**Background**

Cafés, hotels and airport lounges want latte art served without a trained barista on every shift. We need a two-armed latte art robot: a counter unit on which one arm holds the cup while the other pours the milk. We are a specialist maker of café equipment and sell through dealers, whose technicians install and repair on site. We plan 200 stations a year. We machine, weld, assemble and test in house. Regular suppliers cover castings, forgings, plastics, rubber, sheet metal, gears, motors, electronics and coatings.

**Goals**

- Each arm carries 3 kg, tool included, out to 550 mm from its shoulder.
- Every joint can turn at 180°/s.
- The spout returns to a taught point within 0.5 mm.
- One hand takes a 12 oz paper cup (rim Ø92, Ø85.5 under the rim, foot Ø62, 96.5 mm high) and sets it down full on the counter.
- The other hand has a pitcher of at least 450 ml, which is rinsed on the counter between drinks.
- After a power cut or emergency stop, both arms hold their position.

**Constraints**

- Worktop no larger than 1250 × 700 mm. The station weighs at most 65 kg without its cabinet.
- The cabinet below supplies 48 V DC, 15 A per arm. The station draws 500 W in normal running.
- Rinse water arrives at 3 bar in a 10 mm tube. Use at most 2.5 litres a minute. Waste leaves by a 25 mm hose.
- Tool faces follow ISO 9409-1-50-4-M6.
- Milk, steam and wiping down: arms to IP54, with no cable outside.
- Guests stand close by: contact must stop an arm within the limits of ISO/TS 15066.
- A dealer's technician can change an arm's electronics with hand tools, on site.

## Design

## What a pour asks of the arms

The cup tilts and levels while the pitcher tips, moves and turns over it. Each hand therefore needs free position and free orientation: six axes. The bases stand 880 mm apart, so the middle of the counter is 440 mm from each and both arms overlap there.

| Choice | Taken | Rejected, and why |
|---|---|---|
| Arm | six turning joints | Four-axis arm with a vertical slide: pouring still needs tilt and roll, so the axes are not saved, and the slide must be sealed against milk |
| Joint sizes | three | One size: large joints as wrists add 3 × 1.55 kg at 0.55 m, or 25 N·m. The stretched shoulder then carries 78 N·m on a 52 N·m gear |
| Drive electronics | in each joint | In the cabinet: 42 motor, brake and thermistor leads, plus encoder lines, enter the base. Its wire tube is 11 mm inside; ten wires now pass it |
| Hands | passive cradle and clamped pitcher | Grippers: two more drives to seal, though cup and pitcher never change |

## Reach, and what the shoulder carries

The links are 266 and 256 mm. The hand adds 102.5 mm along one axis and 94 mm square to it, or 139 mm. The tool face thus reaches 661 mm from the shoulder axis.

At full stretch the payload asks 3 × 9.81 × 0.661 = 19.5 N·m. The arm beyond the shoulder, about 8 kg at a mean 0.42 m, adds 33, making about 53 N·m. With the tool face at 550 mm the worst pose asks about 49. These figures put the load's centre at the tool face. A centre 90 mm further out, where the pitcher hangs, adds at most 3 × 9.81 × 0.09 = 2.6 N·m, and wrist 1 then needs about 7.

| Axis | Needed, N·m | Motor through gear | Gear rated / peak | Brake at joint |
|---|---|---|---|---|
| Base | acceleration only | 56 | 52 / 82 | 130 |
| Shoulder | 49; 53 stretched | 56 | 52 / 82 | 130 |
| Elbow | 25 | 36 | 31 / 54 | 60 |
| Wrist 1 | 6 | 18 | 8 / 28 | 30 |
| Wrist 2 | 3 | 18 | 8 / 28 | 30 |
| Tool roll | 0.6, full pitcher 74 mm aside | 18 | 8 / 28 | 30 |

At 100:1, 180°/s is 3,000 rpm at the motor. The large motor gives 250 W / 314 rad/s = 0.8 N·m; times 100 at 70 % efficiency makes 56. Brake values are motor-side torque times 100, without friction. The base swings about 3 kg·m² when stretched, so 52 N·m reaches full speed in 0.2 s.

## One joint, built three times

From output to cap lie output flange, crossed roller bearing, strain wave gear, motor, brake, drive board and output encoder, all hollow on one axis. The roller bearing carries the next link's whole load; its moment rating must be confirmed with the supplier.

Twelve M3 screws hold the large gear. At 1.3 N·m each clamps about 2.2 kN, so friction carries 12 × 2.2 kN × 0.15 × 42 mm = 166 N·m, twice the peak.

The brake is a spring-closed friction disc. A pin brake would let the arm move until the pin catches, and that jolt can spill a full cup.

Each joint reads its motor and its output. The wave generator sits on two ground flats with 0.05 mm of room. Over a half-flat of 3.1 mm and through 100:1 that is 0.16 mrad, or 0.11 mm at 661 mm. The output encoder sees this error. The difference between the encoders, with motor current, also senses contact.

## Links and seams

Each link's spigot enters the next lip with 0.03 mm of play, and a dowel fixes the angle. Radial countersunk screws sit 0.05 mm off their tapped holes, so they draw the faces together. At 82 N·m each of the ten M4 carries 82 / 0.042 / 10 = 195 N. A rubber band covers the heads.

The upper arm is a Ø70 tube with a Ø63 bore. At 53 N·m it sees 53,000 / 11,580 mm³ = 4.6 MPa, so strength does not set its size.

## Ten wires through a turning arm

Three 48 V wires, three returns, two small supplies and a CAN pair run from board to board. In each hollow shaft the wires lie loose between two grommets on the axis, with 6 mm of slack, and take up the turn as twist.

Motors have their own supply rail and brakes another. An emergency stop opens both, so a coasting motor cannot hold its brake open.

## Setting down a cup, rinsing a pitcher

The cup hangs by its taper in a Ø84.5 ring, its rim 4 mm above. Once it stands on the counter, the ring sinks about 50 mm. There the ring's 73 mm mouth is wider than the cup, and the hand draws back.

The pitcher is lowered mouth down over a spray head. A Ø1.6 restrictor, 10 mm long, passes about 2.4 l/min at 3 bar (24.5 m/s × 2.0 mm² × 0.8). Thirteen Ø1 jets leave at 3.9 m/s, enough to rise 0.8 m, so the cabinet's valve may open only in the rinsing pose. The pan's floor falls 1.5° to the outlet.

The feet stand on 12 mm steel plates in the frame. The counter sheet carries no arm load.

## Pieces and how they are made

| Pieces | Material | Process |
|---|---|---|
| Joint housings, 12 | aluminium A356 | gravity die cast round a cored cable room, machined |
| Elbow bends, cup nose | aluminium A356 | sand cast round a core |
| Feet, link tubes, brake plates, tool flanges, adapters, pitcher nose | aluminium 6061-T6 | turned, then milled or drilled |
| Handle clamp | aluminium 6061-T6 | milled from bar |
| Output flanges | aluminium 7075-T6 | turned, hard anodised |
| Rotor shafts | 42CrMo4 | turned, hardened, seats and flats ground |
| Wire tubes | stainless 304 | turned, ground |
| Caps; skirts | PC-ABS; ABS | injection moulded, drafted |
| Bands; glide rings; gaskets | NBR; PTFE; foam | moulded; turned; die cut |
| Bridges, socket plates | aluminium 5052-H32 | laser cut, bridges folded |
| Harness plates | aluminium 6061-T6 | laser cut, milled and bored |
| Drive and tool boards | FR4 | reflow soldered |
| Drain, cradle, handle | stainless 304 | laser cut, folded or rolled, welded |
| Pitcher; nozzle, spray head, cradle shank | stainless 304 | deep drawn; turned |
| Counter | acrylic solid surface | routed |
| Frame | mild steel S235 | sawn and laser cut, welded, powder coated |

At 400 to 1,200 caps a year of each size, moulds are justified. Gears with their bearings, motors, brakes, encoder rings, seals, ball bearings, connectors and the glass pickup panel are bought.

## Building and repairing it

Each joint is built and run on the bench: stator and rotor bonded in, then gear, output flange, brake, encoders, board and harness plate. The frame takes the counter, the glass panel and the drain. On it each arm grows from foot to tool flange, every seam screwed and banded and every harness plugged in before the caps close. A small port beside the bands serves the leak test.

For a board change the cap comes off with three or four screws. The axis harness passes through the board's centre, so its plug must be unpinned, ten wires in most joints. The harness plate and the output encoder come off before the board. Afterwards both encoder rings are reset against a 0.4 mm feeler, and the joint is zeroed again. A gear or output seal means taking the link off.

## Check against the brief

| Target | Verdict |
|---|---|
| 3 kg to 550 mm | To be tested: 49 N·m on a 52 N·m gear with the load's centre at the tool face, but about 52 with it 90 mm out, which leaves no margin for the estimated masses. The arm must be weighed before release; if the shoulder then carries over 52 N·m, it needs lighter links or a larger gear. The output bearing's moment rating is also to be confirmed. At the full 661 mm it is 53 to 56, over the rating, so thermistors limit how long the motor holds that pose; they don't sense the gear, whose life there has to be worked out |
| Reach 550 mm | Met: 661 mm |
| 180°/s | Met joint by joint. Six motors at full power need about 1,060 W against 720 W supplied, so the controller shares power. Wherever a guest can be hit, the speed limit for contact holds a stretched arm to a third of this speed at most |
| Return within 0.5 mm | To be tested |
| Cup held and set down | Met by geometry; to be tested with full cups |
| Pitcher 450 ml, rinsed | Met: about 540 ml to the brim; how clean it rinses is to be tested |
| Hold without power | Met: every brake exceeds its load at least twofold |
| Worktop | Met: 1120 × 630 mm |
| 65 kg | Not shown yet. Without the screen that faces need, the estimate is 57 kg, or about 60 if the filled acrylic weighs 1.7 g/cm³. The screen's pane adds 3 kg, which leaves about 5 kg, or 2 with the heavier acrylic, for its stiffening. The screen has to be designed within that, and the station weighed |
| 500 W; 15 A per arm | To be tested; the controller must hold each arm to 15 A |
| Rinse flow 2.5 l/min; tube and hose | Flow to be measured: 2.4 by the sum, too close to the limit for an assumed coefficient. If it runs over, the restrictor needs a smaller bore; Ø1.5 would pass about 2.1. Tube and hose met: the stalk's Ø10 end and the Ø25 outlet fit them |
| Tool face | Met: four M6 on a Ø50 circle, Ø31.5 recess, Ø6 dowel hole |
| IP54, contact limits | IP54 to be tested; no cable runs outside. Contact limits missed, since a guest's face can still come in the arms' way. At full speed a chest is not safe either: stretched, one joint alone moves the tool face at 3.14 × 0.661 = 2.1 m/s, while ISO/TS 15066 allows a blow to the chest at 280 N / √(25,000 N/m × 6 kg of arm and body together) = 0.7 m/s. A safety-rated limit in the controller therefore holds every point of arm and tool to 0.7 m/s wherever a guest can be hit. A stretched arm then turns at no more than a third of full speed, which makes each drink slower. No speed is allowed for a blow to the face, so faces need a screen, which the model doesn't have. A 5 mm polycarbonate pane of 1120 × 450 mm weighs 3 kg, but held at its foot alone it gives about 110 mm to a push of 100 N. Its stiffening within the weight left, its height over the buyer's cabinet, the sides where guests stand and the opening for cups have to be worked out. No station ships before the screen stands, the speed limit is proved on the arms, and contact forces and pressures are measured; all three are still open |
| Board change on site | Met with hand tools, a pin extractor among them; the joint must be zeroed again |

Two more points stay open. The wires' life over the full ±360° is untried and needs a twisting test before release. There are no mechanical end stops, so only software limits guard the harness. Both encoders read the same one full turn apart, so the controller must keep count of the turn through a power cut, or stops must be added.

design.py (build123d, millimetres) builds the pieces and their assembly, and ends with product, the parts list, where each made piece names the folder of its shop programs. Its other words: bodies: what moves as one, the first standing still; joins: how the copies of a body hold; joints: a tree, each at 0 in the pose drawn; couples: gears, screws, belts and cables; order: each copy with the way it comes from, and how far; show: about six seconds of the product at work; yearly: how many are made in a year; spec: the ratings, loads, sizes and flows of such a product; drives: what moves each axis; tools: tool points with their payload; harnesses: wires and cables with their ends, holds and runs, cut to length. Part 1 of 3:

FILE: design.py
"""Dual-arm latte art robot: two six-axis arms on a counter, one with a cup cradle, one with a milk pitcher."""
import math
from collections import defaultdict
from dataclasses import dataclass
from functools import cache

from build123d import *


# ---------------------------------------------------------------- fits
LEAD = 0.5  # lead-in chamfer of spigots and seats
SLIP, RING_SLIP = 0.04, 0.03  # clearance of a pilot and of a screw ring's spigot (g7 in a seat bored H7), off their diameters
TRUE_SLIP, GROUND_SLIP = 0.02, 0.01  # the same for the turned (g6 in H7) and the ground seats that centre rotor, gear and encoders
PRESS, TUBE_PRESS = 0.01, 0.03  # interference of a bearing on its ground journal, and of the wire tube in its flange
FLATS_SLIP = 0.03  # off the width of the rotor shaft's ground flats: 0.05 of room in the wave generator, 0.07 in the brake disc
BOND = 0.06  # glue line, on the diameter
PITCH = {2.5: 0.45, 3: 0.5, 4: 0.7, 5: 0.8, 6: 1.0, 8: 1.0}  # M8 x 1 is the fine thread of tool socket and spray head
CLEAR = {2.5: 2.9, 3: 3.4, 4: 4.5, 5: 5.5, 6: 6.6}
SINK = {3: 6.72, 4: 8.96}  # heads of ISO 10642
M6_HEAD = 10.5  # counterbore
SUNK = 0.15  # a countersunk head lies so far under a round face
DRAW = 0.05  # a spigot's tapped holes lie so far beyond the lip's countersinks, so the cones draw the lip to its shoulder
KEY, KEY_LONG, KEY_OUT, KEY_WAY, KEY_ANGLE = 3, 6, 2.5, 2, 180  # the dowel in each spigot; its slot in the lip ends so far past the seam

# ---------------------------------------------------------------- joint modules
BAND_WALL, BAND_STRETCH = 1, 0.4
GLIDE, RUN_GAP = 1.7, 2  # the PTFE ring that keeps splashes off the output seal, and the gap between two links
WEB, RIM_WEB, PILOT_LONG, PILOT_ROOT, RACE_PIN = 4, 1.5, 14.5, 0.5, 4  # output flange
RACE_SLOT = 5  # its radial slot for the output bearing's dowel: the pilot centres, the dowel only clocks
OUTPUT_SEAL, OUTPUT_SEAL_WIDE, SEAL_STEP, TRACK_WALL = 6, 7, 1, 2  # its section, the shoulder behind it and the rim that it runs on
INNER_SEAL, INNER_RELIEF, SEAL_LEAD = 3, 1, 0.3  # section of the seal on the rotor shaft's nose, the room behind it, a thin seat's chamfer
PORT_SCREW, PORT_SEAT, PORT_AT = 2.5, 5, 2.8  # the screw beside a band, which shuts the port for the leak test
WALL = 3  # housing at its rim
CAST_WALL, CAST_CORNER, SLEEVE_WALL, RIB = 4, 2, 3.5, 8
RIM_SLANT = 15
GASKET, GASKET_SQUEEZE, GASKET_INSET = 3, 1, 0.3  # closed-cell EPDM in a rebate of the cap
CAP_LAP, CAP_PLAY, LAP_DRAFT = 1.5, 0.25, 0.6  # the cap's bead laps over the barrel, which takes a push from the side
CAP_WALL, CAP_DRAFT, CAP_FLOOR = 2, 1.5, 3
BEAD, BEAD_HIGH, BEAD_ROUND = 1.7, 4, 1.2
FACET_AT, FACET_SLANT = 0.68, 16  # the two bevels of a cap start at this share of its radius
LINE_AT, LINE_SLANT, LINE_WIDE, LINE_DEEP = 12, 12, 0.8, 0.4  # styling line round the barrel
WINDING, WINDING_IN = 3.3, 5  # end turns of a stator: their height
PLATE, PLATE_PILOT, PLATE_FLOOR, BRAKE_HIGH = 4, 5, 1.5, 14
DISC_HUB, DISC_FLOAT = (4, 11), 1  # the brake disc's hub slides so far each way on its flats
SPRING_ROOM, SPRING_DRAWN = 0.7, 0.8  # wave spring behind the rear bearing
SNAP, SNAP_GROOVE, SNAP_DEEP, SNAP_EDGE = 1.2, 1.3, 0.4, 1.5  # the ring before the wave generator
CAP_POST, PLATE_POST, POST_NOTCH, BOARD, SHEET = 40, 8, 7.4, 1.6, 1.5  # the cap's posts pass the board in notches
PILLAR_HIGH, PILLAR_WIDE, BOARD_HOLE = 22, 7, 3.2  # the brake plate's pillars carry the board
BOARD_PIN, BOARD_PIN_LONG, BOARD_PIN_DEEP = 2, 6, 4.5  # two dowels locate it
PAD_LONG, PAD_WIDE, PAD_THICK, PAD_GAP, PAD_ASIDE, PAD_SEAT = 10, 7, 1.5, 1.2, 12.3, 37  # gap pads under the transistors
TAIL_BORE, TAIL_BEARING, TAIL_WIDE, TAIL_BOSS = 20, 27, 4, 31  # bearing 6704 round the output encoder's hub
TAIL_PLATE, TAIL_ARM, TAIL_ARM_THICK = 8, 5, 3.5  # the harness plate, which holds it
POST_THREAD, BRAKE_ANGLES = 6, (60, 180, 300)
# Both encoders are axial nonius rings with 32 and 31 pole pairs, the poles 1.28 wide, read by iC-MUs 0.9 high across 0.4 of air.
# Two chips face each other across the output's ring, so a shift to the side cancels in their mean.
# The motor's ring faces the board from below, the output's from above: such a field is down to 0.2 % on the other side of the board.
RING_D, RING_THICK, RING_HUB, READ_RADIUS, ENCODER_GAP = 30, 1.5, 4.5, 11.24, 1.3
HUB_WALL, HUB_SLEEVE, HUB_SCREW, FLAT, TUBE_WALL = 4.5, 2, 3, 0.5, 1.5  # each hub has a set screw on a flat
MOTOR_SET, OUTPUT_SET = 0.6, 1  # each hub slides so far either way on its shaft, to set the air gap
FLATS_ANGLE = 205  # of the rotor shaft
GROMMET_HOLE, PLUG_CIRCLE, NOTCHES, NOTCH_DEEP = 10, 42, (17, 11), 8.5  # widths of the link's and of the motor's notch
BRIDGE_CIRCLE, BRIDGE_LONG, BRIDGE_TOP, BRIDGE_WIDE, BRIDGE_EYE = 38, 46, 24, 8, 15
BRIDGE_HIGH = {"High": 24, "Low": 11}
RACE_LONG, OUTER_LONG, GEAR_STEP, MESH_LONG = 11.5, 14, 9.5, 7  # rings of the output bearing, seats of the screw heads, tooth width
RATIO, SPEED, VOLTS, MOTOR_EFFICIENCY = 100, 180, 48, 0.85


class Size:
    """One size of joint. Its axis is z, toward the cap; the side port's axis is x."""

    def __init__(self, name, **sizes):
        self.name = name
        self.__dict__.update(sizes)
        self.lip = self.neck - 2 * BAND_WALL  # the band's seat, and the screw ring under it
        self.face = -self.front + self.band / 2 + RUN_GAP  # the housing's open end
        self.output = -self.front + self.band / 2 + WEB  # face of the output bearing
        self.shoulder = self.output + self.gear_long  # the gear's seat on the bulkhead
        self.bulkhead = self.shoulder + self.seal_wide + 1 + self.bearing_wide
        self.stator = self.bulkhead + 4
        self.seat = self.stator + self.stack + 5.5  # of the brake plate
        self.journal = self.seat + 2 - self.bearing_wide  # the rear bearing starts here
        self.brake = self.seat + PLATE
        self.board = self.brake + PILLAR_HIGH
        self.ring = self.board - ENCODER_GAP - RING_THICK  # back of the motor's ring
        self.shaft_end = self.ring - MOTOR_SET
        self.tail = self.board + BOARD + ENCODER_GAP  # the output ring's face
        self.plate = self.board + BOARD + PLATE_POST + TAIL_ARM_THICK  # top of the harness plate
        self.tail_seat = self.plate - TAIL_PLATE  # the tail bearing starts here
        self.tube_end = self.tail_seat + TAIL_WIDE - 0.3
        self.cam = self.shoulder - MESH_LONG
        self.across = self.shaft - 2 * FLAT - FLATS_SLIP  # the rotor shaft's flats
        self.nose_end = self.output + PILOT_LONG - INNER_SEAL  # of the rotor shaft, at the inner seal's back
        self.inner_seal = self.nose + 2 * INNER_SEAL
        self.mouth = self.gear + 2 * SEAL_STEP  # seat of the output seal
        self.track = self.mouth - 2 * OUTPUT_SEAL  # of its lips
        self.track_end = self.face + OUTPUT_SEAL_WIDE
        self.amps = round(self.watts / MOTOR_EFFICIENCY / VOLTS, 1)
        self.posts = self.brake + CAP_POST
        self.room = self.barrel - 2 * WALL
        self.post_angles = [(k + 0.5) * 360 / self.cap_screws for k in range(self.cap_screws)]
        self.notch_angles = (0, 360 / self.cap_screws)  # ways of the link harness and of the motor leads
        self.plug_angles = {"J2": 0, "J3": 360 / self.cap_screws, "J1": -360 / self.cap_screws}
        self.plug_radii = {"J1": PLUG_CIRCLE / 2, "J2": PLUG_CIRCLE / 2, "J3": self.room / 2 - 15}
        self.bridge_angle = 2 * 360 / self.flange_count  # between the flange's screws


# Outside: barrel and neck diameters; front and side are the distances to the two bands, top to the cap's crown.
# The large and the elbow's gears are of the high-torque series, rated 52 and 31 N m; at 70 % their motors give 56 and 36.
# The level arm with 3 kg, tool included, asks 53 and 25. The drives limit the peaks, and by their thermistors how long such a pose is held.
LARGE = Size(
    "Large", barrel=100, neck=96, front=62, side=68, top=63, rim=39.5, blend=4.5, crown=5, recess=8.5, post_circle=86, cap_screws=4,
    band=10.5, spigot=84, spigot_wall=7, ring_screw=4, ring_long=10, ring_count=10,
    gear=90, gear_size=20, gear_long=29, gear_circle=84, gear_screw=3, gear_screw_long=25, gear_count=12, race=66, cup=51,
    pilot=30, flange_circle=50, flange_screw=5, flange_count=8, motor=70, stack=13, air_gap=42, hub=24, shaft=20, tube=14,
    bearing_name="6804", bearing=32, bearing_wide=7, seal=28, seal_wide=4, brake_d=56, hub_angle=180, bridge="High", lead_awg=20,
    nose=18, pillars=69, mount_angles=(56, 124, 236, 304), pin_angles=(149, 329),
    series="high-torque", rated=52, peak=82, watts=250, fuse=8, brake_nm=1.3, gear_grams=1100, motor_grams=300, brake_grams=170)
ELBOW = Size(
    "Elbow", barrel=88, neck=84, front=57, side=54, top=63, rim=37.5, blend=4.5, crown=4, recess=8, post_circle=74, cap_screws=3,
    band=8, spigot=74, spigot_wall=6, ring_screw=3, ring_long=8, ring_count=8,
    gear=80, gear_size=17, gear_long=27, gear_circle=74, gear_screw=3, gear_screw_long=25, gear_count=12, race=58, cup=44,
    pilot=28, flange_circle=44, flange_screw=4, flange_count=8, motor=60, stack=11, air_gap=36, hub=24, shaft=20, tube=14,
    bearing_name="6804", bearing=32, bearing_wide=7, seal=28, seal_wide=4, brake_d=48, hub_angle=189, bridge="Low", lead_awg=22,
    nose=18, pillars=62, mount_angles=(75, 165, 285), pin_angles=(24, 228),
    series="high-torque", rated=31, peak=54, watts=160, fuse=5, brake_nm=0.6, gear_grams=800, motor_grams=200, brake_grams=120)
WRIST = Size(
    "Wrist", barrel=78, neck=74, front=52.5, side=50, top=59, rim=32.5, blend=5.5, crown=2.5, recess=7.5, post_circle=64, cap_screws=3,
    band=8, spigot=64, spigot_wall=6, ring_screw=3, ring_long=8, ring_count=8,
    gear=70, gear_size=14, gear_long=25, gear_circle=64, gear_screw=3, gear_screw_long=20, gear_count=8, race=50, cup=36,
    pilot=24, flange_circle=38, flange_screw=4, flange_count=6, motor=50, stack=8, air_gap=30, hub=20, shaft=17, tube=12,
    bearing_name="6803", bearing=26, bearing_wide=5, seal=23, seal_wide=3, brake_d=40, hub_angle=189, bridge="Low", lead_awg=24,
    nose=15, pillars=55, mount_angles=(75, 165, 285), pin_angles=(23, 228),
    series="standard", rated=8, peak=28, watts=80, fuse=3, brake_nm=0.3, gear_grams=560, motor_grams=100, brake_grams=80)
MODULES = (LARGE, LARGE, ELBOW, WRIST, WRIST, WRIST)
AXES = ("base", "shoulder", "elbow", "wrist 1", "wrist 2", "tool roll")
LIMITS = (360, 360, 165, 360, 360, 360)
GRIPS = (4, 4, 3.5, 3.5, 3.5, 2.5)  # the grommets' holes; the wires through each joint fill half to two thirds of them

# ---------------------------------------------------------------- arm
SHOULDER_HIGH = 140.2  # over the mounting face
UPPER_ARM, FOREARM = 266, 256
UPPER_D, UPPER_BORE, FORE_D, FORE_BORE = 70, 63, 64, 56
COLLAR, UPPER_FLARE, FORE_FLARE = 3, 20, 14
BEND_IN, BEND_OUT, BEND_RADIUS = 59, 58, 50  # the elbow bend's two legs, to their bands
BEND_STEP = 3  # its cored way is so much narrower than its seats
TOOL_FACE = 41.5  # from the last band
FOOT_D, FOOT_BORE, FOOT_SOLE, FOOT_CIRCLE = 126, 80, 14, 110
FOOT_WAIST, FOOT_FLARE = 114, 28  # across at the skirt's top, and the height of the flare above it
SCALLOP, SCALLOP_CIRCLE = 22, 121.5  # room for the bolts' heads and the key; their tips show as dimples
FOOT_PINS = ((-10, -55), (-10, 55))
SOCKET_PLATE, SOCKET_SHEET, SOCKET_CIRCLE, SOCKET_RECESS, SOCKET_HOLE = 97, 2, 89, 6, 20.2
SKIRT_D, SKIRT_TOP, SKIRT_HIGH, SKIRT_WALL, SKIRT_GAP = 190, 119, 21, 2.5, 0.3

# Tool face to ISO 9409-1-50-4-M6
ISO_SPIGOT, ISO_LONG, ISO_RECESS, ISO_DEEP, ISO_CIRCLE, ISO_DOWEL = 63, 6.5, 31.5, 6.2, 50, 6
TOOL_ROOM, TOOL_LEDGE, TOOL_WELL, TOOL_BOARD_CIRCLE, TOOL_SOCKET_AT = 60, 27, 3, 50, 16
TOOL_THREAD, TOOL_COLLAR, TOOL_CAP, TOOL_SEAT, TOOL_SEAT_DEEP = 8, 13, 9, 14, 1  # the socket and its spot face
TOOL_CORD, TOOL_GROOVE, TOOL_GROOVE_DEEP = 1.5, 11.8, 1.15  # the O-ring under its collar

# ---------------------------------------------------------------- tools
ADAPTER, ADAPTER_BOSS, ADAPTER_BOSS_LONG = 11, 54, 11
ADAPTER_BORE, ADAPTER_SOLE, NOSE_SCREW_AT = 24, 4.5, 6
ADAPTER_SLOT, ADAPTER_SLOT_DEEP = 7, 5  # its radial slot for the tool face's dowel: the pilot centres, the dowel only clocks
NOSE_SCREWS, CUP_TURN, PITCHER_TURN = (160, 250), 0, -90  # the adapter's two tapped holes, and how each nose is turned on it
NOSE_BARREL, NOSE_LONG, NOSE_DROP, NOSE_ROUND = 18, 77, 15, 2
NOSE_TIP = (29, 20, 5)  # height, width and corner radius
NOSE_RIDGES = (25, 55, 125, 155, 205, 235, 305, 335)  # angles at which the tip's four corners run out into the barrel
SHANK, SHANK_DEEP, SHANK_OUT, SHANK_FLAT = 12, 20, 5, 18
SET_SCREWS_AT = (6, 14)  # behind the nose's tip
CRADLE_BORE, CRADLE_SHEET, CRADLE_HIGH, CRADLE_ARC, CRADLE_CORNER = 84.5, 2.5, 14, 240, 5
CUP_RIM, CUP_TOP, CUP_FOOT, CUP_HIGH, CUP_BEAD, CUP_WALL = 92, 85.5, 62, 96.5, 3, 0.5
CUP_RISE = (CUP_HIGH - CUP_BEAD) * (CUP_TOP - CRADLE_BORE) / (CUP_TOP - CUP_FOOT)  # its taper seats with the rim so far over the cradle
GRIP_LONG, GRIP_TIP, GRIP_STEP, GRIP_FLAT = 99, 42, 14, 3  # the pitcher's nose
PITCHER_D, PITCHER_HIGH, PITCHER_WALL, PITCHER_CORNER = 83, 104, 0.8, 6
SPOUT_OUT, SPOUT_HIGH, SPOUT_RADIUS, SPOUT_ANGLE = 19, 60, 4, 74
PITCHER_OUT, PITCHER_ASIDE, PITCHER_RIM = 79, 74, 28  # along the nose, beside it and over it
HANDLE_WIDE, HANDLE_SHEET, HANDLE_TOP, HANDLE_LONG, HANDLE_SEAT, HANDLE_BEND = 19, 2.5, 24, 64, -7, 3
HANDLE_PINS, HANDLE_HOLE = (-9, 5), 4.2  # unevenly placed, so that the pitcher fits one way up only
CLAMP_LONG, CLAMP_WIDE, CLAMP_HIGH, CLAMP_SCREWS = 40, 26, 14, (22, 33)
CLAMP_FINGER, CLAMP_TOE = 7, 15
CLAMP_HEEL, CLAMP_RELIEF = 3, 0.6
CLAMP_FROM, CLAMP_TO, HANDLE_STEP = GRIP_STEP + 1, PITCHER_OUT + CLAMP_TOE / 2, PITCHER_OUT - HANDLE_WIDE / 2 - LEAD

# ---------------------------------------------------------------- counter
# Espresso machine, side units, tablet and the cabinet with its controllers are units of their own and are left out
BASES_APART = 880
COUNTER_WIDE, COUNTER_FRONT, COUNTER_BACK, COUNTER_THICK, COUNTER_CORNER = 1120, -280, 350, 12, 20
RAIL_HIGH, RAIL_WIDE, RAIL_WALL, RAIL_INSET = 60, 30, 2, 15
END_PLUG_HEAD, END_PLUG_LONG, END_PLUG_WALL = 3, 12, 2  # the plugs over the long rails' sawn ends
ARM_PLATE, ARM_PLATE_THICK, ARM_PLATE_HOLE = 150, 12, 50
TAB_LONG, TAB_WIDE, TAB_THICK, TAB_BOLT, TAB_PIN, TAB_PITCH = 60, 36, 5, 9, 6, 26  # for an M8 bolt and a dowel of the cabinet
DRAIN_Y, DRAIN_WIDE, DRAIN_DEEP, DRAIN_SHEET = 122, 396, 200, 2
WINDOW_WIDE, WINDOW_DEEP = 320, 170
EDGE_BREAK = 0.2  # brushed off the cut edges of drain frame and grate
PAN_WIDE, PAN_DEEP, PAN_HIGH, PAN_SHEET, PAN_FLANGE, PAN_SEAM, PAN_PLAY = 306, 156, 30, 1.5, 15, 0.1, 3
GRATE_HOLE, SLOT_WIDE, SLOT_PITCH, SLOT_RINGS = 140, 3.5, 9, (74, 100, 126, 152, 178)
NOZZLE_D, NOZZLE_HIGH, NOZZLE_STEM, NOZZLE_TAIL, NOZZLE_BORE = 14, 75, 10, 23, 7
NOZZLE_ROUND, NOZZLE_HEAD, NOZZLE_NECK, NOZZLE_GROOVE = 5, 22, 12.5, 2
NOZZLE_FLANGE, NOZZLE_FLANGE_THICK = 18, 2  # the collar on the pan's floor
NOZZLE_THREAD, NOZZLE_THREAD_LONG, HEAD_THREAD_LONG, NOZZLE_RELIEF = 8, 7, 9, 6.6
# The cabinet's rinse valve is closed without power, and opens only while the right arm's encoders report the rinsing pose.
RESTRICTOR, RESTRICTOR_LONG, JET, JET_COUNT, JET_SLANT, JET_LEVEL = 1.6, 10, 1, 6, 35, 13
PAN_FALL, OUTLET_X, OUTLET_D, OUTLET_LONG = 1.5, 134, 25, 25  # the floor falls so many degrees toward the outlet
PANEL_Y, PANEL_WIDE, PANEL_DEEP, PANEL_THICK = -172, 370, 85, 4
TOP = RAIL_HIGH + COUNTER_THICK
MOUNT = TOP - 17  # the feet stand on plates under the counter
FOOT_HIGH = SHOULDER_HIGH - LARGE.front
RAIL_LONG = COUNTER_WIDE - 2 * RAIL_INSET
CROSS_LONG = COUNTER_BACK - COUNTER_FRONT - 2 * (RAIL_INSET + RAIL_WIDE)
MIDDLE_Y = (COUNTER_FRONT + COUNTER_BACK) / 2

POSE = {"left": (63.5, -3.5, 128.5, 122, 102.5, -4), "right": (63, -17.5, -78, -95, -61, 52)}


# ================================================================ shared features
STANDING = (Align.CENTER, Align.CENTER, Align.MIN)


@dataclass
class Holes:
    """Like holes. Each place's z points out of the work; with a thread, d is its major diameter."""
    places: list
    d: float
    depth: float
    thread: float = 0
    sink: float = 0
    reamed: bool = False


def tan(degrees):
    return math.tan(math.radians(degrees))


def round_about(circle, z, angles, down=False):
    return [Rot(0, 0, a) * Pos(circle / 2, 0, z) * Rot(180 * down, 0, 0) for a in angles]


def radial(d, z, angles):
    return [Rot(0, 0, a) * Pos(d / 2, 0, z) * Rot(0, 90, 0) for a in angles]


def evenly(count):
    return [(k + 0.5) * 360 / count for k in range(count)]


def disc(d, z0, z1, mode=Mode.ADD):
    with Locations((0, 0, (z0 + z1) / 2)):
        Cylinder(d / 2, abs(z1 - z0), mode=mode)


def bore(d, z0, z1):
    disc(d, z0, z1, Mode.SUBTRACT)


def block(x, y, z, mode=Mode.ADD):
    with Locations((sum(x) / 2, sum(y) / 2, sum(z) / 2)):
        Box(x[1] - x[0], y[1] - y[0], z[1] - z[0], mode=mode)


def drill(groups):
    for h in groups:
        r, core, over = h.d / 2, (h.d - PITCH[h.d] if h.thread else h.d) / 2, 0.1
        mouth = [(h.sink / 2 + over, over), (r, r - h.sink / 2)] if h.sink else [(r, over)]
        thread = [(r, -h.thread), (core, -h.thread)] if h.thread else []
        with BuildPart() as tool:
            revolve(half_section((0, over), *mouth, *thread, (core, -h.depth), (0, -h.depth)), Axis.Z)
        with Locations(*h.places):
            add(tool.part, mode=Mode.SUBTRACT)


def rims(builder, *circles, place=Location()):
    """The round edges of these (diameter, z)."""
    rounds = builder.edges().filter_by(GeomType.CIRCLE)
    return [e for d, z in circles for e in rounds
            if abs(e.radius - d / 2) < 1e-3 and (e.arc_center - (place * Pos(0, 0, z)).position).length < 1e-3]


def half_section(*points):
    """A face to revolve about z, from (radius, z) corners."""
    with BuildSketch(Plane.XZ) as sketch:
        Polygon(*points, align=None)
    return sketch.sketch


def two_flats(d, z):
    """A shaft's section with two driving flats."""
    with BuildSketch(Plane.XY.offset(z)) as sketch:
        Circle(d / 2)
        Rectangle(d - 2 * FLAT, d + 1, mode=Mode.INTERSECT)
    return sketch.sketch


def plain_ring(outside, inside, z0, z1):
    with BuildPart() as ring:
        disc(outside, z0, z1)
        bore(inside, z0, z1)
    return ring.part


# A seam's origin is the middle of its band; z points from the lip toward the link whose spigot lies in it.
def side_seam(j):
    return Pos(j.side, 0, 0) * Rot(0, 90, 0)


def lip_holes(j, seam):
    places = [seam * p for p in radial(j.lip, 0, evenly(j.ring_count))]
    return Holes(places, CLEAR[j.ring_screw], (j.lip - j.spigot) / 2 + 1, sink=SINK[j.ring_screw] + 2 * SUNK)


def key_place(j, seam):
    return seam * radial(j.spigot, 0, (KEY_ANGLE,))[0]


def key_way(j, seam):
    """The slot in a lip that takes the spigot's dowel: a link fits at one angle only."""
    with Locations(seam * Rot(0, 0, KEY_ANGLE)):
        block((j.spigot / 2 - 1, j.neck / 2), (-(KEY + SLIP) / 2, (KEY + SLIP) / 2), (-KEY_WAY, j.band / 2), Mode.SUBTRACT)


def spigot_holes(j, seam, inside):
    through = (j.spigot - inside) / 2 + 1
    return [Holes([seam * p for p in radial(j.spigot, DRAW, evenly(j.ring_count))], j.ring_screw, through + 3, through + 1),
            Holes([key_place(j, seam)], KEY, through + 1, reamed=True)]


def port_place(j, seam, angle):
    """The spot face of the screw beside a band."""
    return seam * radial(j.neck - 0.6, -j.band / 2 - PORT_AT, (angle,))[0]


def port_hole(place):
    return Holes([place], PORT_SCREW, 10, 8.5)


# ================================================================ housing and cap
def slanted(z, angle=RIM_SLANT):
    """A plane through the axis at z that rises toward the side port."""
    return Plane(Pos(0, 0, z) * Rot(0, -angle, 0))


@cache
def housing_skin(j, stock=0):
    """Barrel and side port as one body; stock lengthens its three ends."""
    r, shoulder = j.barrel / 2, j.side - j.band / 2
    taper_end = -j.neck / 2 - j.blend - 0.5
    with BuildPart() as line:
        disc(j.barrel + 2, j.face, 0)
        bore(j.barrel - 2 * LINE_DEEP, j.face, 0)
        split(bisect_by=slanted(j.face + LINE_AT, -LINE_SLANT))
        split(bisect_by=slanted(j.face + LINE_AT + LINE_WIDE, -LINE_SLANT), keep=Keep.BOTTOM)
    with BuildPart() as skin:
        barrel = half_section((0, j.face - stock), (j.neck / 2, j.face - stock), *[(j.neck / 2, j.face)] * (stock > 0),
                              (r, taper_end), (r, j.top), (0, j.top))
        revolve(barrel.rotate(Axis.Z, 180), Axis.Z)
        with Locations(Rot(0, 90, 0)):
            disc(j.neck, 0, shoulder)
        fillet(skin.edges().filter_by(GeomType.BSPLINE), j.blend)
        with Locations(side_seam(j)):
            disc(j.neck if stock else j.lip, -j.band / 2, j.band / 2 + stock)
        split(bisect_by=slanted(j.rim + stock), keep=Keep.BOTTOM)
        add(line.part, mode=Mode.SUBTRACT)
    return skin.part


@cache
def housing_cable_room(j):
    """The cored room round the motor sleeve, open to the side port and to the cap"""
    with BuildSketch() as ribs:
        Circle(j.motor / 2 + SLEEVE_WALL)
        with Locations(*round_about(j.post_circle, 0, j.post_angles)):
            Rectangle(2 * RIB, RIB)
    with BuildPart() as pockets:
        with BuildSketch(Plane.XY.offset(j.bulkhead)) as outline:
            Circle(j.barrel / 2 - CAST_WALL)
            add(ribs.sketch, mode=Mode.SUBTRACT)
            fillet(outline.vertices(), CAST_CORNER + 0.5)
        extrude(amount=j.seat + 1.5 - j.bulkhead)
        fillet(pockets.edges().group_by(Axis.Z)[0], CAST_CORNER)
    with BuildPart() as room:
        with Locations(Rot(0, 90, 0)):
            disc(j.spigot - 3, 0, j.side + j.band)
        bore(j.barrel, j.face, j.bulkhead + CAST_CORNER)
        extrude(Pos(0, 0, j.bulkhead) * ribs.sketch, j.seat + 1.5 - j.bulkhead, mode=Mode.SUBTRACT)
        add(pockets.part)
        disc(j.barrel - 2 * CAST_WALL, j.seat + 1.5, j.top)
    return room.part


def housing_port(j):
    return port_place(j, side_seam(j), 180)


def housing_holes(j):
    engaged = j.gear_screw_long - j.gear_long + GEAR_STEP
    return [Holes(round_about(j.gear_circle, j.shoulder, evenly(j.gear_count), down=True), j.gear_screw, engaged + 2.5, engaged + 1),
            Holes(round_about(j.post_circle, j.seat, j.post_angles), 3, 9, 7.5),
            lip_holes(j, side_seam(j)), port_hole(housing_port(j))]


def make_housing(j):
    with BuildPart() as housing:
        add(housing_skin(j))
        add(housing_cable_room(j), mode=Mode.SUBTRACT)
        bore(j.mouth, j.face, j.track_end)
        bore(j.gear, j.face, j.shoulder)
        bore(j.seal, j.shoulder, j.bulkhead)
        bore(j.bearing, j.bulkhead - j.bearing_wide, j.bulkhead)
        bore(j.motor - 2, j.bulkhead, j.stator)
        bore(j.motor, j.stator, j.seat)
        bore(j.room, j.seat, j.top)
        with Locations(side_seam(j)):
            bore(j.spigot, -j.band / 2 - LEAD, j.band / 2)
        chamfer(rims(housing, (j.mouth, j.face), (j.gear, j.track_end)), SEAL_LEAD)
        chamfer(rims(housing, (j.seal, j.shoulder), (j.bearing, j.bulkhead), (j.motor, j.seat))
                + rims(housing, (j.spigot, j.band / 2), place=side_seam(j)), LEAD)
        key_way(j, side_seam(j))
        with Locations(housing_port(j)):
            bore(PORT_SEAT, 0, j.blend)
        drill(housing_holes(j))
    return housing.part


def cap_rim(j, gap=-CAP_LAP):
    return j.rim + gap / math.cos(math.radians(RIM_SLANT))


@cache
def cap_dome(j, inset=0):
    """The cap's drafted body with its two bevels, run on below the rim; inset gives the room inside."""
    r, top = j.barrel / 2 - inset, j.top - inset
    with BuildPart() as dome:
        Cone(r + j.rim * tan(CAP_DRAFT), r - (top - j.rim) * tan(CAP_DRAFT), top, align=STANDING)
        for side in (1, -1):
            split(bisect_by=Plane(Pos(0, side * FACET_AT * j.barrel / 2, top) * Rot(-side * FACET_SLANT, 0, 0)), keep=Keep.BOTTOM)
        fillet(dome.edges().filter_by(Axis.X), 2 * j.crown + 1 - inset)
        fillet([e for e in dome.edges() if e.geom_type != GeomType.LINE and e.center().Z > j.rim], j.crown - inset)
    return dome.part


def cap_recesses(j, grow, z, mode):
    """Drafted wells for the screws, from z up; grown, the bosses round them."""
    with Locations(*round_about(j.post_circle, z, j.post_angles)):
        Cone(j.recess / 2 + grow - 0.2, j.recess / 2 + grow, j.top - z, align=STANDING, mode=mode)


@cache
def cap_skin(j):
    r = j.barrel / 2 + BEAD
    with BuildPart() as skin:
        Cone(r + j.rim * tan(CAP_DRAFT), r - (j.top - j.rim) * tan(CAP_DRAFT), j.top, align=STANDING)
        split(bisect_by=slanted(j.rim + BEAD_HIGH), keep=Keep.BOTTOM)
        fillet(skin.faces().sort_by(Axis.Z)[-1].edges(), BEAD_ROUND)
        with Locations(housing_port(j)):  # the port screw's head passes the bead
            Cone(PORT_SEAT / 2 - 0.2, PORT_SEAT / 2, 15, align=STANDING, mode=Mode.SUBTRACT)
        add(cap_dome(j))
        cap_recesses(j, 0, j.posts + CAP_FLOOR, Mode.SUBTRACT)
        drill([Holes(round_about(j.post_circle, j.posts + CAP_FLOOR, j.post_angles), CLEAR[3], CAP_FLOOR)])
        split(bisect_by=slanted(cap_rim(j)))
    return skin.part


@cache
def cap_room(j):
    r = j.barrel / 2 + CAP_PLAY
    with BuildPart() as room:
        Cone(r + j.rim * tan(LAP_DRAFT), r - (j.top - j.rim) * tan(LAP_DRAFT), j.top, align=STANDING)
        split(bisect_by=slanted(cap_rim(j, GASKET - GASKET_SQUEEZE)), keep=Keep.BOTTOM)
        add(cap_dome(j, CAP_WALL))
        cap_recesses(j, 1.5, j.posts, Mode.SUBTRACT)
    return room.part


def make_cap(j):
    with BuildPart() as cap:
        add(cap_skin(j))
        add(cap_room(j), mode=Mode.SUBTRACT)
    return cap.part


def make_gasket(j):
    stretch = 1 / math.cos(math.radians(RIM_SLANT))
    with BuildPart() as gasket:
        with BuildSketch():
            Ellipse(stretch * j.barrel / 2 - GASKET_INSET, j.barrel / 2 - GASKET_INSET)
            Ellipse(stretch * j.room / 2 - GASKET_INSET, j.room / 2 - GASKET_INSET, mode=Mode.SUBTRACT)
        extrude(amount=GASKET)
    return gasket.part


def make_band(j):
    return plain_ring(j.neck, j.lip - BAND_STRETCH, -j.band / 2 + 0.1, j.band / 2 - 0.1)


def make_glide_ring(j):
    return plain_ring(j.neck, j.gear - 1.9, 0, GLIDE)


# ================================================================ made parts inside a joint
def race_pin_place(j, z):
    return round_about(j.flange_circle, z, (KEY_ANGLE,), down=True)[0]


def output_flange_holes(j):
    bridge = round_about(BRIDGE_CIRCLE, j.band / 2, (j.bridge_angle, j.bridge_angle + 180), down=True)
    return [Holes(round_about(j.flange_circle, j.band / 2 + WEB, evenly(j.flange_count)), CLEAR[j.flange_screw], WEB + 1),
            Holes(bridge, 3, WEB + 3, WEB + 1.5), *spigot_holes(j, Location(), j.spigot - 2 * j.spigot_wall)]


def output_flange_blank(j):
    web, rim = j.band / 2, j.track_end + j.front
    end, way_through = web + WEB + PILOT_LONG, j.tube - 2 * TUBE_WALL
    floor = end - INNER_SEAL - INNER_RELIEF
    with BuildPart() as flange:
        disc(j.spigot - RING_SLIP, -web, web)
        disc(j.gear - 2, web, web + RIM_WEB)
        disc(j.track, web, rim)
        disc(j.pilot - TRUE_SLIP, rim, end)
        bore(j.spigot - 2 * j.spigot_wall, -web, web)
        bore(way_through, web, web + 2)
        bore(j.tube, web + 2, end)
        bore(j.nose + 2, floor, end)
        bore(j.inner_seal, end - INNER_SEAL, end)
        chamfer(rims(flange, (j.spigot - RING_SLIP, -web), (j.track, rim), (j.tube, floor), (way_through, web)), LEAD)
        chamfer(rims(flange, (j.pilot - TRUE_SLIP, end), (j.inner_seal, end)), SEAL_LEAD)
    return flange.part


def race_room(j):
    """Outer and inner diameter of the flange's recess for the output bearing."""
    return j.track - 2 * TRACK_WALL, j.pilot + PILOT_ROOT


def make_output_flange(j):
    """Drawn about its seam: the spigot lies in the next link's lip, the pilot in the output bearing."""
    with BuildPart() as flange:
        add(output_flange_blank(j))
        add(plain_ring(*race_room(j), j.output + j.front, j.track_end + j.front), mode=Mode.SUBTRACT)
        with BuildSketch(race_pin_place(j, j.band / 2)):
            SlotOverall(RACE_SLOT, RACE_PIN + TRUE_SLIP)
        extrude(amount=-WEB, mode=Mode.SUBTRACT)
        drill(output_flange_holes(j))
    return flange.part


def tube_seat(j):
    """From and to of the wire tube's press fit."""
    return j.output - WEB + 2, j.nose_end - INNER_RELIEF


def make_wire_tube(j, stock=0):
    """The hollow output shaft, pressed into its flange: it guards the harness, and its tail runs with the output encoder in the tail bearing."""
    start, seated = tube_seat(j)
    seat, tail = (j.tube + (stock or fit) for fit in (TUBE_PRESS, -GROUND_SLIP))
    with BuildPart() as tube:
        disc(seat, start, seated)
        disc(tail, seated, j.tube_end)
        bore(j.tube - 2 * TUBE_WALL, start, j.tube_end)
        chamfer(rims(tube, (seat, start), (tail, j.tube_end)), 0.4 + stock / 2)
        block((j.tube / 2 - FLAT, j.tube), (-j.tube, j.tube), (j.tail - OUTPUT_SET, j.tube_end), Mode.SUBTRACT)
    return tube.part


def shaft_flats(j):
    """From and to of the flats that drive the wave generator and the brake disc."""
    return (j.cam - SNAP_GROOVE - SNAP_EDGE, j.shoulder - LEAD), (j.brake + DISC_HUB[0] - DISC_FLOAT, j.shaft_end)


def make_rotor_shaft(j, stock=0):
    """With stock, as it is turned before grooving: so much fuller on the diameters and across the flats that are ground."""
    (start, _), (_, end) = shaft_flats(j)
    with BuildPart() as shaft:
        disc(j.nose + stock, j.nose_end, start)
        disc(j.shaft + PRESS + stock, start, end)
        disc(j.hub - BOND, j.bulkhead, j.stator)
        disc(j.hub - BOND + stock, j.stator, j.journal)
        disc(j.hub + 2, j.stator - 2, j.stator)
        bore(j.tube + 1, j.nose_end, end)
        chamfer(rims(shaft, (j.nose + stock, j.nose_end), (j.shaft + PRESS + stock, start), (j.shaft + PRESS + stock, end),
                     (j.hub - BOND + stock, j.journal)), 0.3 + stock / 2)
        if not stock:
            add(plain_ring(j.hub, j.shaft - 2 * SNAP_DEEP, j.cam - SNAP_GROOVE, j.cam), mode=Mode.SUBTRACT)
        with Locations(Rot(0, 0, 0), Rot(0, 0, 180)):
            for flat in shaft_flats(j):
                block(((j.across + stock) / 2, j.shaft), (-j.shaft, j.shaft), flat, Mode.SUBTRACT)
    return shaft.part


def notch(angle, inner, wide, inset=0):
    """A cable's way past a plate, open to the rim; inset gives a cutter's path in it."""
    with BuildSketch() as sketch:
        with Locations(Rot(0, 0, angle) * Pos(inner + 20, 0)):
            RectangleRounded(40 - 2 * inset, wide - 2 * inset, 4.5 - inset)
    return sketch.sketch


def plate_notches(j, inset=0):
    return [notch(angle, inner, wide + 1, inset) for angle, inner, wide in zip(j.notch_angles, (j.motor / 2 + 2, j.brake_d / 2 - 1), NOTCHES)]


def winding_room(j):
    """Outer and inner diameter of the brake plate's recess for the end turns."""
    return j.motor - WINDING_IN + 1.6, j.bearing + 4


def pillar_gaps(j):
    """From and to, in degrees, of the gaps between the pillars. The first two mounts share a wide one, under the transistors."""
    half, (first, second, *others) = math.degrees(PILLAR_WIDE / j.post_circle), j.mount_angles
    pillars = sorted([(first, second), *((a, a) for a in (*others, *j.pin_angles))])
    return [(end + half, end + (start - end) % 360 - half) for (_, end), (start, _) in zip(pillars, pillars[1:] + pillars[:1])]


def pad_places(j):
    circle = (j.pillars + j.room - 1) / 2
    aside = math.degrees(math.asin(2 * PAD_ASIDE / circle))
    return round_about(circle, j.board - PAD_GAP, (j.notch_angles[1] - aside, j.notch_angles[1] + aside))


def brake_plate_holes(j):
    return [Holes(round_about(j.post_circle, j.brake, j.post_angles), CLEAR[3], PLATE + 1),
            Holes(round_about(j.brake_d - 5, j.brake, BRAKE_ANGLES), 2.5, PLATE + 4.5, PLATE + 3),
            Holes(round_about(j.post_circle, j.board, j.mount_angles), 3, 9, 7.5),
            Holes(round_about(j.post_circle, j.board, j.pin_angles), BOARD_PIN, BOARD_PIN_DEEP, reamed=True)]


def brake_plate_blank(j):
    end = j.seat - PLATE_PILOT
    with BuildPart() as plate:
        disc(j.room - 1, j.seat, j.board)
        bore(j.pillars, j.brake, j.board)
        disc(j.motor - TRUE_SLIP, end, j.seat)
        bore(j.bearing, end, j.journal + j.bearing_wide + SPRING_ROOM)
        bore(j.seal, end, j.brake)
        chamfer(rims(plate, (j.motor - TRUE_SLIP, end), (j.bearing, end)), LEAD)
    return plate.part


def make_brake_plate(j):
    """The motor's end shield: centred in the stator's bore by a rim round the end turns, it holds the rear bearing and the brake.
    Its pillars carry the drive board, and lead the bridge's heat to the housing."""
    with BuildPart() as plate:
        add(brake_plate_blank(j))
        add(plain_ring(*winding_room(j), j.seat - PLATE_PILOT, j.seat - PLATE_FLOOR), mode=Mode.SUBTRACT)
        for outline in plate_notches(j):
            extrude(outline, j.board, mode=Mode.SUBTRACT)
        wall = half_section((j.brake_d / 2, j.brake), (j.room / 2, j.brake), (j.room / 2, j.board), (j.brake_d / 2, j.board))
        for start, end in pillar_gaps(j):
            revolve(wall.rotate(Axis.Z, start), Axis.Z, end - start, mode=Mode.SUBTRACT)
        with Locations(Rot(0, 0, j.notch_angles[1])):
            block((0, j.room), (-PAD_SEAT / 2, PAD_SEAT / 2), (j.board - PAD_GAP, j.board), Mode.SUBTRACT)
        drill(brake_plate_holes(j))
    return plate.part


def make_drive_board(j):
    with BuildPart() as board:
        with BuildSketch():
            Circle(j.room / 2 - 0.5)
            Circle(j.tube / 2 + 0.75, mode=Mode.SUBTRACT)
            with Locations(*round_about(j.post_circle, 0, j.mount_angles)):
                Circle(BOARD_HOLE / 2, mode=Mode.SUBTRACT)
            with Locations(*round_about(j.post_circle, 0, j.pin_angles)):
                Circle((BOARD_PIN + 0.1) / 2, mode=Mode.SUBTRACT)
            with Locations(*round_about(j.post_circle + POST_NOTCH, 0, j.post_angles)):
                SlotCenterToCenter(POST_NOTCH, POST_NOTCH, mode=Mode.SUBTRACT)
            for angle, wide in zip(j.notch_angles, NOTCHES):
                add(notch(angle, j.room / 2 - NOTCH_DEEP, wide), mode=Mode.SUBTRACT)
        extrude(amount=BOARD)
    return board.part


def harness_plate_outline(j):
    with BuildSketch() as outline:
        Circle(TAIL_BOSS / 2)
        with Locations(*round_about(j.post_circle / 2, 0, j.mount_angles)):
            Rectangle(j.post_circle / 2, TAIL_ARM)
        with Locations(*round_about(j.post_circle, 0, j.mount_angles)):
            Circle(PILLAR_WIDE / 2)
        fillet([v for edge in outline.edges().filter_by(GeomType.LINE) for v in edge.vertices()], 2)
    return outline.sketch


def harness_plate_holes(j):
    return Holes(round_about(j.post_circle, j.plate - TAIL_ARM_THICK, j.mount_angles, down=True), CLEAR[3], TAIL_ARM_THICK + 0.5)


def make_harness_plate(j):
    """Its arms hold the tail bearing and the grommet on the axis; the plugs stand between them."""
    with BuildPart() as plate:
        extrude(Pos(0, 0, j.plate) * harness_plate_outline(j), -TAIL_ARM_THICK)
        disc(TAIL_BOSS - 0.6, j.tail_seat, j.plate)
        bore(TAIL_BEARING, j.tail_seat, j.tail_seat + TAIL_WIDE)
        bore(TAIL_BEARING - 2, j.tail_seat, j.plate - SHEET)
        bore(GROMMET_HOLE, j.tail_seat, j.plate)
        chamfer(rims(plate, (TAIL_BEARING, j.tail_seat)), SEAL_LEAD)
        drill([harness_plate_holes(j)])
    return plate.part


def make_bridge(high):
    """A hat of strip on the output flange: its grommet holds the harness on the axis, so that the twist ends here."""
    t, leg = SHEET, BRIDGE_TOP / 2
    with BuildPart() as bridge:
        with BuildSketch(Plane.XZ):
            with BuildLine():
                FilletPolyline((-BRIDGE_LONG / 2, t / 2), (t / 2 - leg, t / 2), (t / 2 - leg, high - t / 2), (leg - t / 2, high - t / 2),
                               (leg - t / 2, t / 2), (BRIDGE_LONG / 2, t / 2), radius=1.5 * t)
            trace(line_width=t)
        extrude(amount=BRIDGE_WIDE / 2, both=True)
        disc(BRIDGE_EYE, high - t, high)
        bore(GROMMET_HOLE, high - t, high)
        drill([Holes(round_about(BRIDGE_CIRCLE, t, (0, 180)), CLEAR[3], t)])
    return bridge.part


# ================================================================ bought parts inside a joint
def gear_screw_holes(j):
    return [Holes(round_about(j.gear_circle, j.shoulder, evenly(j.gear_count)), CLEAR[j.gear_screw], j.gear_long)]


def raceway(j):
    """The square channel in which the crossed rollers run."""
    r, z = j.race / 2 + 0.2, j.output + RACE_LONG - 3.5
    return half_section((r - 2.5, z), (r, z - 2.5), (r + 2.5, z), (r, z + 2.5))


def make_outer_race(j):
    with BuildPart() as race:
        disc(j.gear - GROUND_SLIP, j.track_end + 0.5, j.output + OUTER_LONG)
        disc(race_room(j)[0] - 1, j.output + 0.5, j.output + OUTER_LONG)
        with Locations(*round_about(j.gear_circle, 0, evenly(j.gear_count))):
            bore(2 * j.gear_screw + 0.5, j.output, j.output + GEAR_STEP)
        bore(j.race + 0.1, j.output, j.shoulder)
        revolve(raceway(j), Axis.Z, mode=Mode.SUBTRACT)
        drill(gear_screw_holes(j))
    return race.part


def inner_race_holes(j):
    return Holes(round_about(j.flange_circle, j.output, evenly(j.flange_count), down=True), j.flange_screw, 10, 10)


def make_inner_race(j):
    with BuildPart() as race:
        disc(j.race, j.output, j.output + RACE_LONG)
        bore(j.pilot, j.output, j.shoulder)
        bore(j.pilot + 2 * PILOT_ROOT, j.output, j.track_end + 0.5)
        revolve(raceway(j), Axis.Z, mode=Mode.SUBTRACT)
        drill([inner_race_holes(j), Holes([race_pin_place(j, j.output)], RACE_PIN, WEB + 1)])
    return race.part


def make_circular_spline(j):
    with BuildPart() as spline:
        disc(j.gear - GROUND_SLIP, j.output + OUTER_LONG, j.shoulder)
        bore(j.race + 2, j.output, j.shoulder - MESH_LONG)
        bore(j.cup + 0.2, j.output, j.shoulder)
        chamfer(rims(spline, (j.gear - GROUND_SLIP, j.shoulder)), LEAD)
        drill(gear_screw_holes(j))
    return spline.part


def make_flexspline(j):
    # The cam bends it oval into the circular spline; both are drawn round and without teeth
    floor = j.output + RACE_LONG
    with BuildPart() as cup:
        disc(j.cup, floor, j.shoulder - LEAD)
        bore(j.cup - 1, floor + 2.5, j.shoulder)
        bore(j.pilot, floor, j.shoulder)
    return cup.part


def make_wave_generator(j):
    with BuildPart() as cam:
        disc(j.cup - 1.1, j.cam, j.shoulder - LEAD)
        extrude(two_flats(j.shaft + PRESS + GROUND_SLIP, j.cam), MESH_LONG, mode=Mode.SUBTRACT)
    return cam.part


def make_snap_ring(j):
    groove = j.shaft - 2 * SNAP_DEEP
    with BuildPart() as ring:
        add(plain_ring(groove + 3.5, groove, -SNAP, 0))
        block((0, j.shaft), (-1, 1), (-SNAP, 0), Mode.SUBTRACT)
    return ring.part


def make_wave_spring(j):
    # It holds the rotor against the front bearing's shoulder, harder than the cam pulls; drawn flat
    return plain_ring(j.bearing - 0.4, j.bearing - 5, 0, SPRING_DRAWN)


def make_stator(j):
    with BuildPart() as stator:
        disc(j.motor - WINDING_IN, j.stator - WINDING, j.stator + j.stack + WINDING)
        bore(j.air_gap + 3, j.bulkhead, j.seat)
        fillet(stator.edges().filter_by(GeomType.CIRCLE), 1)
        disc(j.motor - BOND, j.stator, j.stator + j.stack)
        bore(j.air_gap + 0.5, j.bulkhead, j.seat)
    return stator.part


def make_rotor(j):
    return plain_ring(j.air_gap - 0.5, j.hub, j.stator, j.stator + j.stack - 0.5)


def ball_track(circle, wide, play=0):
    # The balls are drawn as a ridge of the inner ring
    return plain_ring(circle + 1.6 + 2 * play, circle - 1, wide / 2 - 0.8 - play, wide / 2 + 0.8 + play)


def make_bearing_inner(inside, circle, wide):
    with BuildPart() as ring:
        add([plain_ring(circle - 0.1, inside, 0, wide), ball_track(circle, wide)])
    return ring.part


def make_bearing_outer(outside, circle, wide):
    with BuildPart() as ring:
        add(plain_ring(outside, circle + 0.1, 0, wide))
        add(ball_track(circle, wide, 0.05), mode=Mode.SUBTRACT)
    return ring.part


def lip_seal(inside, outside, wide):
    """Its open side, which faces the grease, lies at z = 0."""
    r, out = inside / 2, outside / 2
    with BuildPart() as seal:
        revolve(half_section((r, 0.4), (r + 0.8, 0.4), (r + 1.2, wide - 1), (out - 1, wide - 1), (out - 1, 0), (out, 0),
                             (out, wide), (r + 0.5, wide), (r, 1)), Axis.Z)
    return seal.part


def make_shaft_seal(j):
    return lip_seal(j.shaft, j.seal, j.seal_wide)


def make_inner_seal(j):
    return lip_seal(j.nose, j.inner_seal, INNER_SEAL)


def make_output_seal(j):
    """The sprung lip faces the grease at z = 0; the dust lip, at the closed back, faces out."""
    r, out, wide = j.track / 2, j.mouth / 2, OUTPUT_SEAL_WIDE
    with BuildPart() as seal:
        revolve(half_section((r, 1.8), (r + 0.9, 0.8), (r + 2.4, 0.8), (r + 2.4, wide - 1.6), (out - 1.6, wide - 1.6), (out - 1.6, 0), (out, 0),
                             (out, wide), (r + 1, wide), (r, wide - 0.3), (r, wide - 0.8), (r + 1.2, wide - 2), (r, 2.3)), Axis.Z)
    return seal.part


def make_gap_pad():
    with BuildPart() as pad:
        Box(PAD_WIDE, PAD_LONG, PAD_THICK, align=STANDING)
    return pad.part


def make_brake(j):
    """Coil body, armature and cover plate of a spring-applied brake."""
    with BuildPart() as brake:
        disc(j.brake_d, 0, BRAKE_HIGH)
        bore(j.hub + 1, 0, BRAKE_HIGH)
        bore(j.brake_d - 10, 7.4, 9.6)
        drill([Holes(round_about(j.brake_d - 5, BRAKE_HIGH, BRAKE_ANGLES), CLEAR[2.5], BRAKE_HIGH)])
    return brake.part

def make_brake_disc(j):
    with BuildPart() as lining:
        disc(j.hub, *DISC_HUB)
        disc(j.brake_d - 11, 7.5, 9.5)
        extrude(two_flats(j.shaft + SLIP, 0), 2 * BRAKE_HIGH, mode=Mode.SUBTRACT)
    return lining.part


def hub_holes(j):
    """The set screws' holes in the motor's and in the output's encoder hub."""
    return [Holes(radial(d + 2 * wall, z, (0,)), HUB_SCREW, wall + FLAT, wall + FLAT)
            for d, wall, z in ((j.shaft, HUB_WALL, j.ring - RING_HUB + 2), (j.tube, (TAIL_BORE - j.tube) / 2, j.tail + RING_THICK + 1.7))]


def make_motor_encoder(j):
    """A cap that slides on the rotor shaft's end, with the magnet tracks on top."""
    with BuildPart() as ring:
        disc(j.hub - 1, j.ring - RING_HUB - HUB_SLEEVE, j.ring)
        disc(j.shaft + 2 * HUB_WALL, j.ring - RING_HUB, j.ring)
        disc(RING_D, j.ring, j.ring + RING_THICK)
        bore(j.shaft + PRESS + GROUND_SLIP, j.brake, j.ring)
        bore(j.tube + 1, j.ring, j.board)
        drill(hub_holes(j)[:1])
    return ring.part


def make_output_encoder(j):
    """A sleeve that slides on the wire tube, with the magnet tracks underneath; its outside is the tail bearing's journal."""
    top = j.tail_seat + TAIL_WIDE + SEAL_LEAD
    with BuildPart() as ring:
        disc(RING_D, j.tail, j.tail + RING_THICK)
        disc(TAIL_BORE - GROUND_SLIP, j.tail, top)
        bore(j.tube, j.tail, top)
        chamfer(rims(ring, (TAIL_BORE - GROUND_SLIP, top)), SEAL_LEAD)
        drill(hub_holes(j)[1:])
    return ring.part


def make_standoff(long, stud):
    with BuildPart() as post:
        with BuildSketch():
            RegularPolygon(2.5, 6, major_radius=False, rotation=30)
        extrude(amount=long)
        disc(3, -stud, 0)
        bore(3, long - POST_THREAD, long)
    return post.part


def make_grommet(hole):
    with BuildPart() as grommet:
        disc(GROMMET_HOLE + 2, -1.5, 0)
        disc(GROMMET_HOLE, 0, SHEET)
        disc(GROMMET_HOLE + 2, SHEET, SHEET + 1.5)
        bore(hole, -2, SHEET + 2)
    return grommet.part


def make_o_ring(inside, cord):
    with BuildPart() as ring:
        Torus((inside + cord) / 2, cord / 2)
    return ring.part


def hex_socket(across, top, deep):
    with BuildSketch(Plane.XY.offset(top)) as hexagon:
        RegularPolygon(across / 2, 6, major_radius=False)
    extrude(hexagon.sketch, -deep, mode=Mode.SUBTRACT)


def make_cap_screw(d, long):
    head, key = {2.5: (4.5, 2), 3: (5.5, 2.5), 4: (7, 3), 5: (8.5, 4), 6: (10, 5)}[d]
    with BuildPart() as screw:
        disc(d, -long, 0)
        disc(head, 0, d)
        hex_socket(key, d, 0.55 * d)
    return screw.part


def make_sunk_screw(d, long):
    with BuildPart() as screw:
        revolve(half_section((0, 0), (0, -long), (d / 2, -long), (d / 2, (d - SINK[d]) / 2), (SINK[d] / 2, 0)), Axis.Z)
        hex_socket((d + 1) / 2, 0, 0.44 * d)
    return screw.part


def make_set_screw(d, long):
    with BuildPart() as screw:
        disc(d, -long, 0)
        hex_socket(d / 2, 0, d / 2)
    return screw.part


def make_dowel(d, long):
    with BuildPart() as pin:
        disc(d, 0, long)
        chamfer(pin.edges().filter_by(GeomType.CIRCLE), d / 10)
    return pin.part


# ================================================================ links
def foot_holes():
    return [Holes(round_about(FOOT_CIRCLE, 0, evenly(4), down=True), 6.5, FOOT_SOLE + 1),
            Holes([Pos(*FOOT_PINS[0], 0) * Rot(180, 0, 0)], 5, 5, reamed=True),
            Holes(round_about(SOCKET_CIRCLE, SOCKET_RECESS, (0, 90, 180, 270), down=True), 3, 9, 7.5),
            lip_holes(LARGE, Pos(0, 0, FOOT_HIGH))]


def make_foot():
    j, lip_from = LARGE, FOOT_HIGH - LARGE.band / 2
    waist = (FOOT_WAIST / 2, TOP - MOUNT + SKIRT_HIGH)
    neck = (j.neck / 2, waist[1] + FOOT_FLARE)
    with BuildPart() as foot:
        with BuildSketch(Plane.XZ):
            with BuildLine():
                TangentArc(neck, waist, tangent=(0, -1))
                Polyline(waist, (FOOT_D / 2, FOOT_SOLE + 8), (FOOT_D / 2, 0), (0, 0), (0, lip_from), (j.neck / 2, lip_from), neck)
            make_face()
        revolve(axis=Axis.Z)
        disc(j.lip, lip_from, lip_from + j.band)
        bore(j.spigot, lip_from - LEAD, lip_from + j.band)
        bore(FOOT_BORE, 0, lip_from)
        bore(SOCKET_PLATE + 1, 0, SOCKET_RECESS)
        chamfer(rims(foot, (j.spigot, lip_from + j.band), (FOOT_D, 0), (SOCKET_PLATE + 1, 0)), LEAD)
        with Locations(*round_about(SCALLOP_CIRCLE, 0, evenly(4))):
            bore(SCALLOP, FOOT_SOLE, lip_from)
        with BuildSketch(), Locations(FOOT_PINS[1]):
            SlotOverall(7, 5, rotation=90)
        extrude(amount=5, mode=Mode.SUBTRACT)
        key_way(j, Pos(0, 0, FOOT_HIGH))
        drill(foot_holes())
    return foot.part


def make_socket_plate():
    with BuildPart() as plate:
        disc(SOCKET_PLATE, 0, SOCKET_SHEET)
        bore(SOCKET_HOLE, 0, SOCKET_SHEET)
        drill([Holes(round_about(SOCKET_CIRCLE, SOCKET_SHEET, (0, 90, 180, 270)), CLEAR[3], SOCKET_SHEET)])
    return plate.part


def make_base_socket():
    with BuildPart() as socket:  # M23 panel plug with twelve pins
        with BuildSketch():
            RegularPolygon(12.5, 6, major_radius=False)
        extrude(amount=-4)
        disc(20, 0, 9)
        disc(23, -22, -4)
        bore(20, -22, -8)
    return socket.part


def make_nut(d, across, high):
    with BuildPart() as nut:
        with BuildSketch():
            RegularPolygon(across / 2, 6, major_radius=False)
            Circle(d / 2, mode=Mode.SUBTRACT)
        extrude(amount=high)
    return nut.part


def skirt_body(inset=0):
    """The skirt's low cone with its bevelled edge; inset gives the room under it."""
    r = SKIRT_D / 2 - inset
    with BuildPart() as body:
        with BuildSketch(Plane.XZ) as outline:
            Polygon((0, 0), (r, 0), (r - 0.1, 3 - inset / 2), (r - 11 + inset * 0.6, 11 - inset), (SKIRT_TOP / 2, SKIRT_HIGH - inset),
                    (0, SKIRT_HIGH - inset), align=None)
            fillet(outline.vertices().filter_by_position(Axis.X, r - 12, r - 5), 8 - inset)
        revolve(axis=Axis.Z)
    return body.part


def skirt_opening():
    """The hole for the foot: it widens downward as the foot does, and leaves four tongues that shut the scallops over the bolts."""
    r = FOOT_WAIST / 2 + SKIRT_GAP
    with BuildPart() as opening:
        Cone(r + 8, r, SKIRT_HIGH, align=STANDING)
        with Locations(*round_about(SCALLOP_CIRCLE, 0, evenly(4))):
            bore(SCALLOP - 2 * SKIRT_GAP, 0, SKIRT_HIGH)
    return opening.part


def make_skirt():
    with BuildPart() as skirt:
        add(skirt_body())
        add(skirt_body(SKIRT_WALL), mode=Mode.SUBTRACT)
        add(skirt_opening(), mode=Mode.SUBTRACT)
    return skirt.part


@dataclass
class Tube:
    """A link tube along z, from the seam of one size at 0 to that of another, which is turned by twist."""
    near: Size
    far: Size
    long: float
    d: float
    bore: float
    flare: float
    twist: float = 0

    def seams(self):
        return (self.near, Location()), (self.far, Pos(0, 0, self.long) * Rot(180, 0, self.twist))

    def holes(self):
        return [h for j, seam in self.seams() for h in spigot_holes(j, seam, self.bore)]


UPPER_TUBE = Tube(LARGE, ELBOW, UPPER_ARM - LARGE.side - ELBOW.side, UPPER_D, UPPER_BORE, UPPER_FLARE)
FORE_TUBE = Tube(WRIST, WRIST, FOREARM - BEND_OUT - WRIST.side, FORE_D, FORE_BORE, FORE_FLARE, 180)


def make_link_tube(t):
    with BuildPart() as tube:
        disc(t.d, t.near.band / 2, t.long - t.far.band / 2)
        for j, seam in t.seams():
            collar = j.band / 2 + COLLAR
            with BuildSketch(Plane(seam * Plane.XZ.location)):
                with BuildLine():
                    TangentArc((t.d / 2, collar + t.flare), (j.neck / 2, collar), tangent=(0, -1))
                    Polyline((j.neck / 2, collar), (j.neck / 2, j.band / 2), (0, j.band / 2), (0, collar + t.flare), (t.d / 2, collar + t.flare))
                make_face()
            revolve(axis=Axis.Z)
            with Locations(seam):
                disc(j.spigot - RING_SLIP, -j.band / 2, j.band / 2)
            chamfer(rims(tube, (j.spigot - RING_SLIP, -j.band / 2), place=seam), LEAD)
        bore(t.bore, -t.long, 2 * t.long)
        drill(t.holes())
    return tube.part


BEND_SEAMS = ((ELBOW, Pos(0, 0, BEND_IN)), (WRIST, Pos(BEND_OUT, 0, 0) * Rot(0, 90, 0)))


@cache
def bend_body(d_in, d_out, past):
    """A quarter turn from the elbow's axis (z) to the forearm's (x) that narrows as it goes; it ends so far past each seam."""
    with BuildPart() as body:
        for k in range(9):
            share = (1 - math.cos(math.pi * k / 8)) / 2
            with BuildSketch(Pos(BEND_RADIUS, 0, BEND_RADIUS) * Rot(0, -90 * k / 8, 0) * Pos(-BEND_RADIUS, 0, 0)):
                Circle((d_in + (d_out - d_in) * share) / 2)
        loft()
        disc(d_in, BEND_RADIUS, BEND_IN + past)
        with Locations(Rot(0, 90, 0) * Rot(0, 0, 180)):
            disc(d_out, BEND_RADIUS, BEND_OUT + past)
    return body.part


def bend_room(past):
    return bend_body(ELBOW.spigot - BEND_STEP, WRIST.spigot - BEND_STEP, past)


def elbow_bend_holes():
    return [lip_holes(j, seam) for j, seam in BEND_SEAMS]


def make_elbow_bend():
    with BuildPart() as bend:
        add(bend_body(ELBOW.neck, WRIST.neck, -ELBOW.band / 2))
        for j, seam in BEND_SEAMS:
            with Locations(seam):
                disc(j.lip, -j.band / 2, j.band / 2)
                bore(j.spigot, -j.band / 2 - LEAD, j.band / 2)
            chamfer(rims(bend, (j.spigot, j.band / 2), place=seam), LEAD)
            key_way(j, seam)
        add(bend_room(0), mode=Mode.SUBTRACT)
        drill(elbow_bend_holes())
    return bend.part


# ================================================================ tool flange and tools
TOOL_PORT = port_place(WRIST, Location(), 0)
TOOL_SOCKET = radial(WRIST.neck - 2 * TOOL_SEAT_DEEP, -TOOL_SOCKET_AT, (180,))[0]
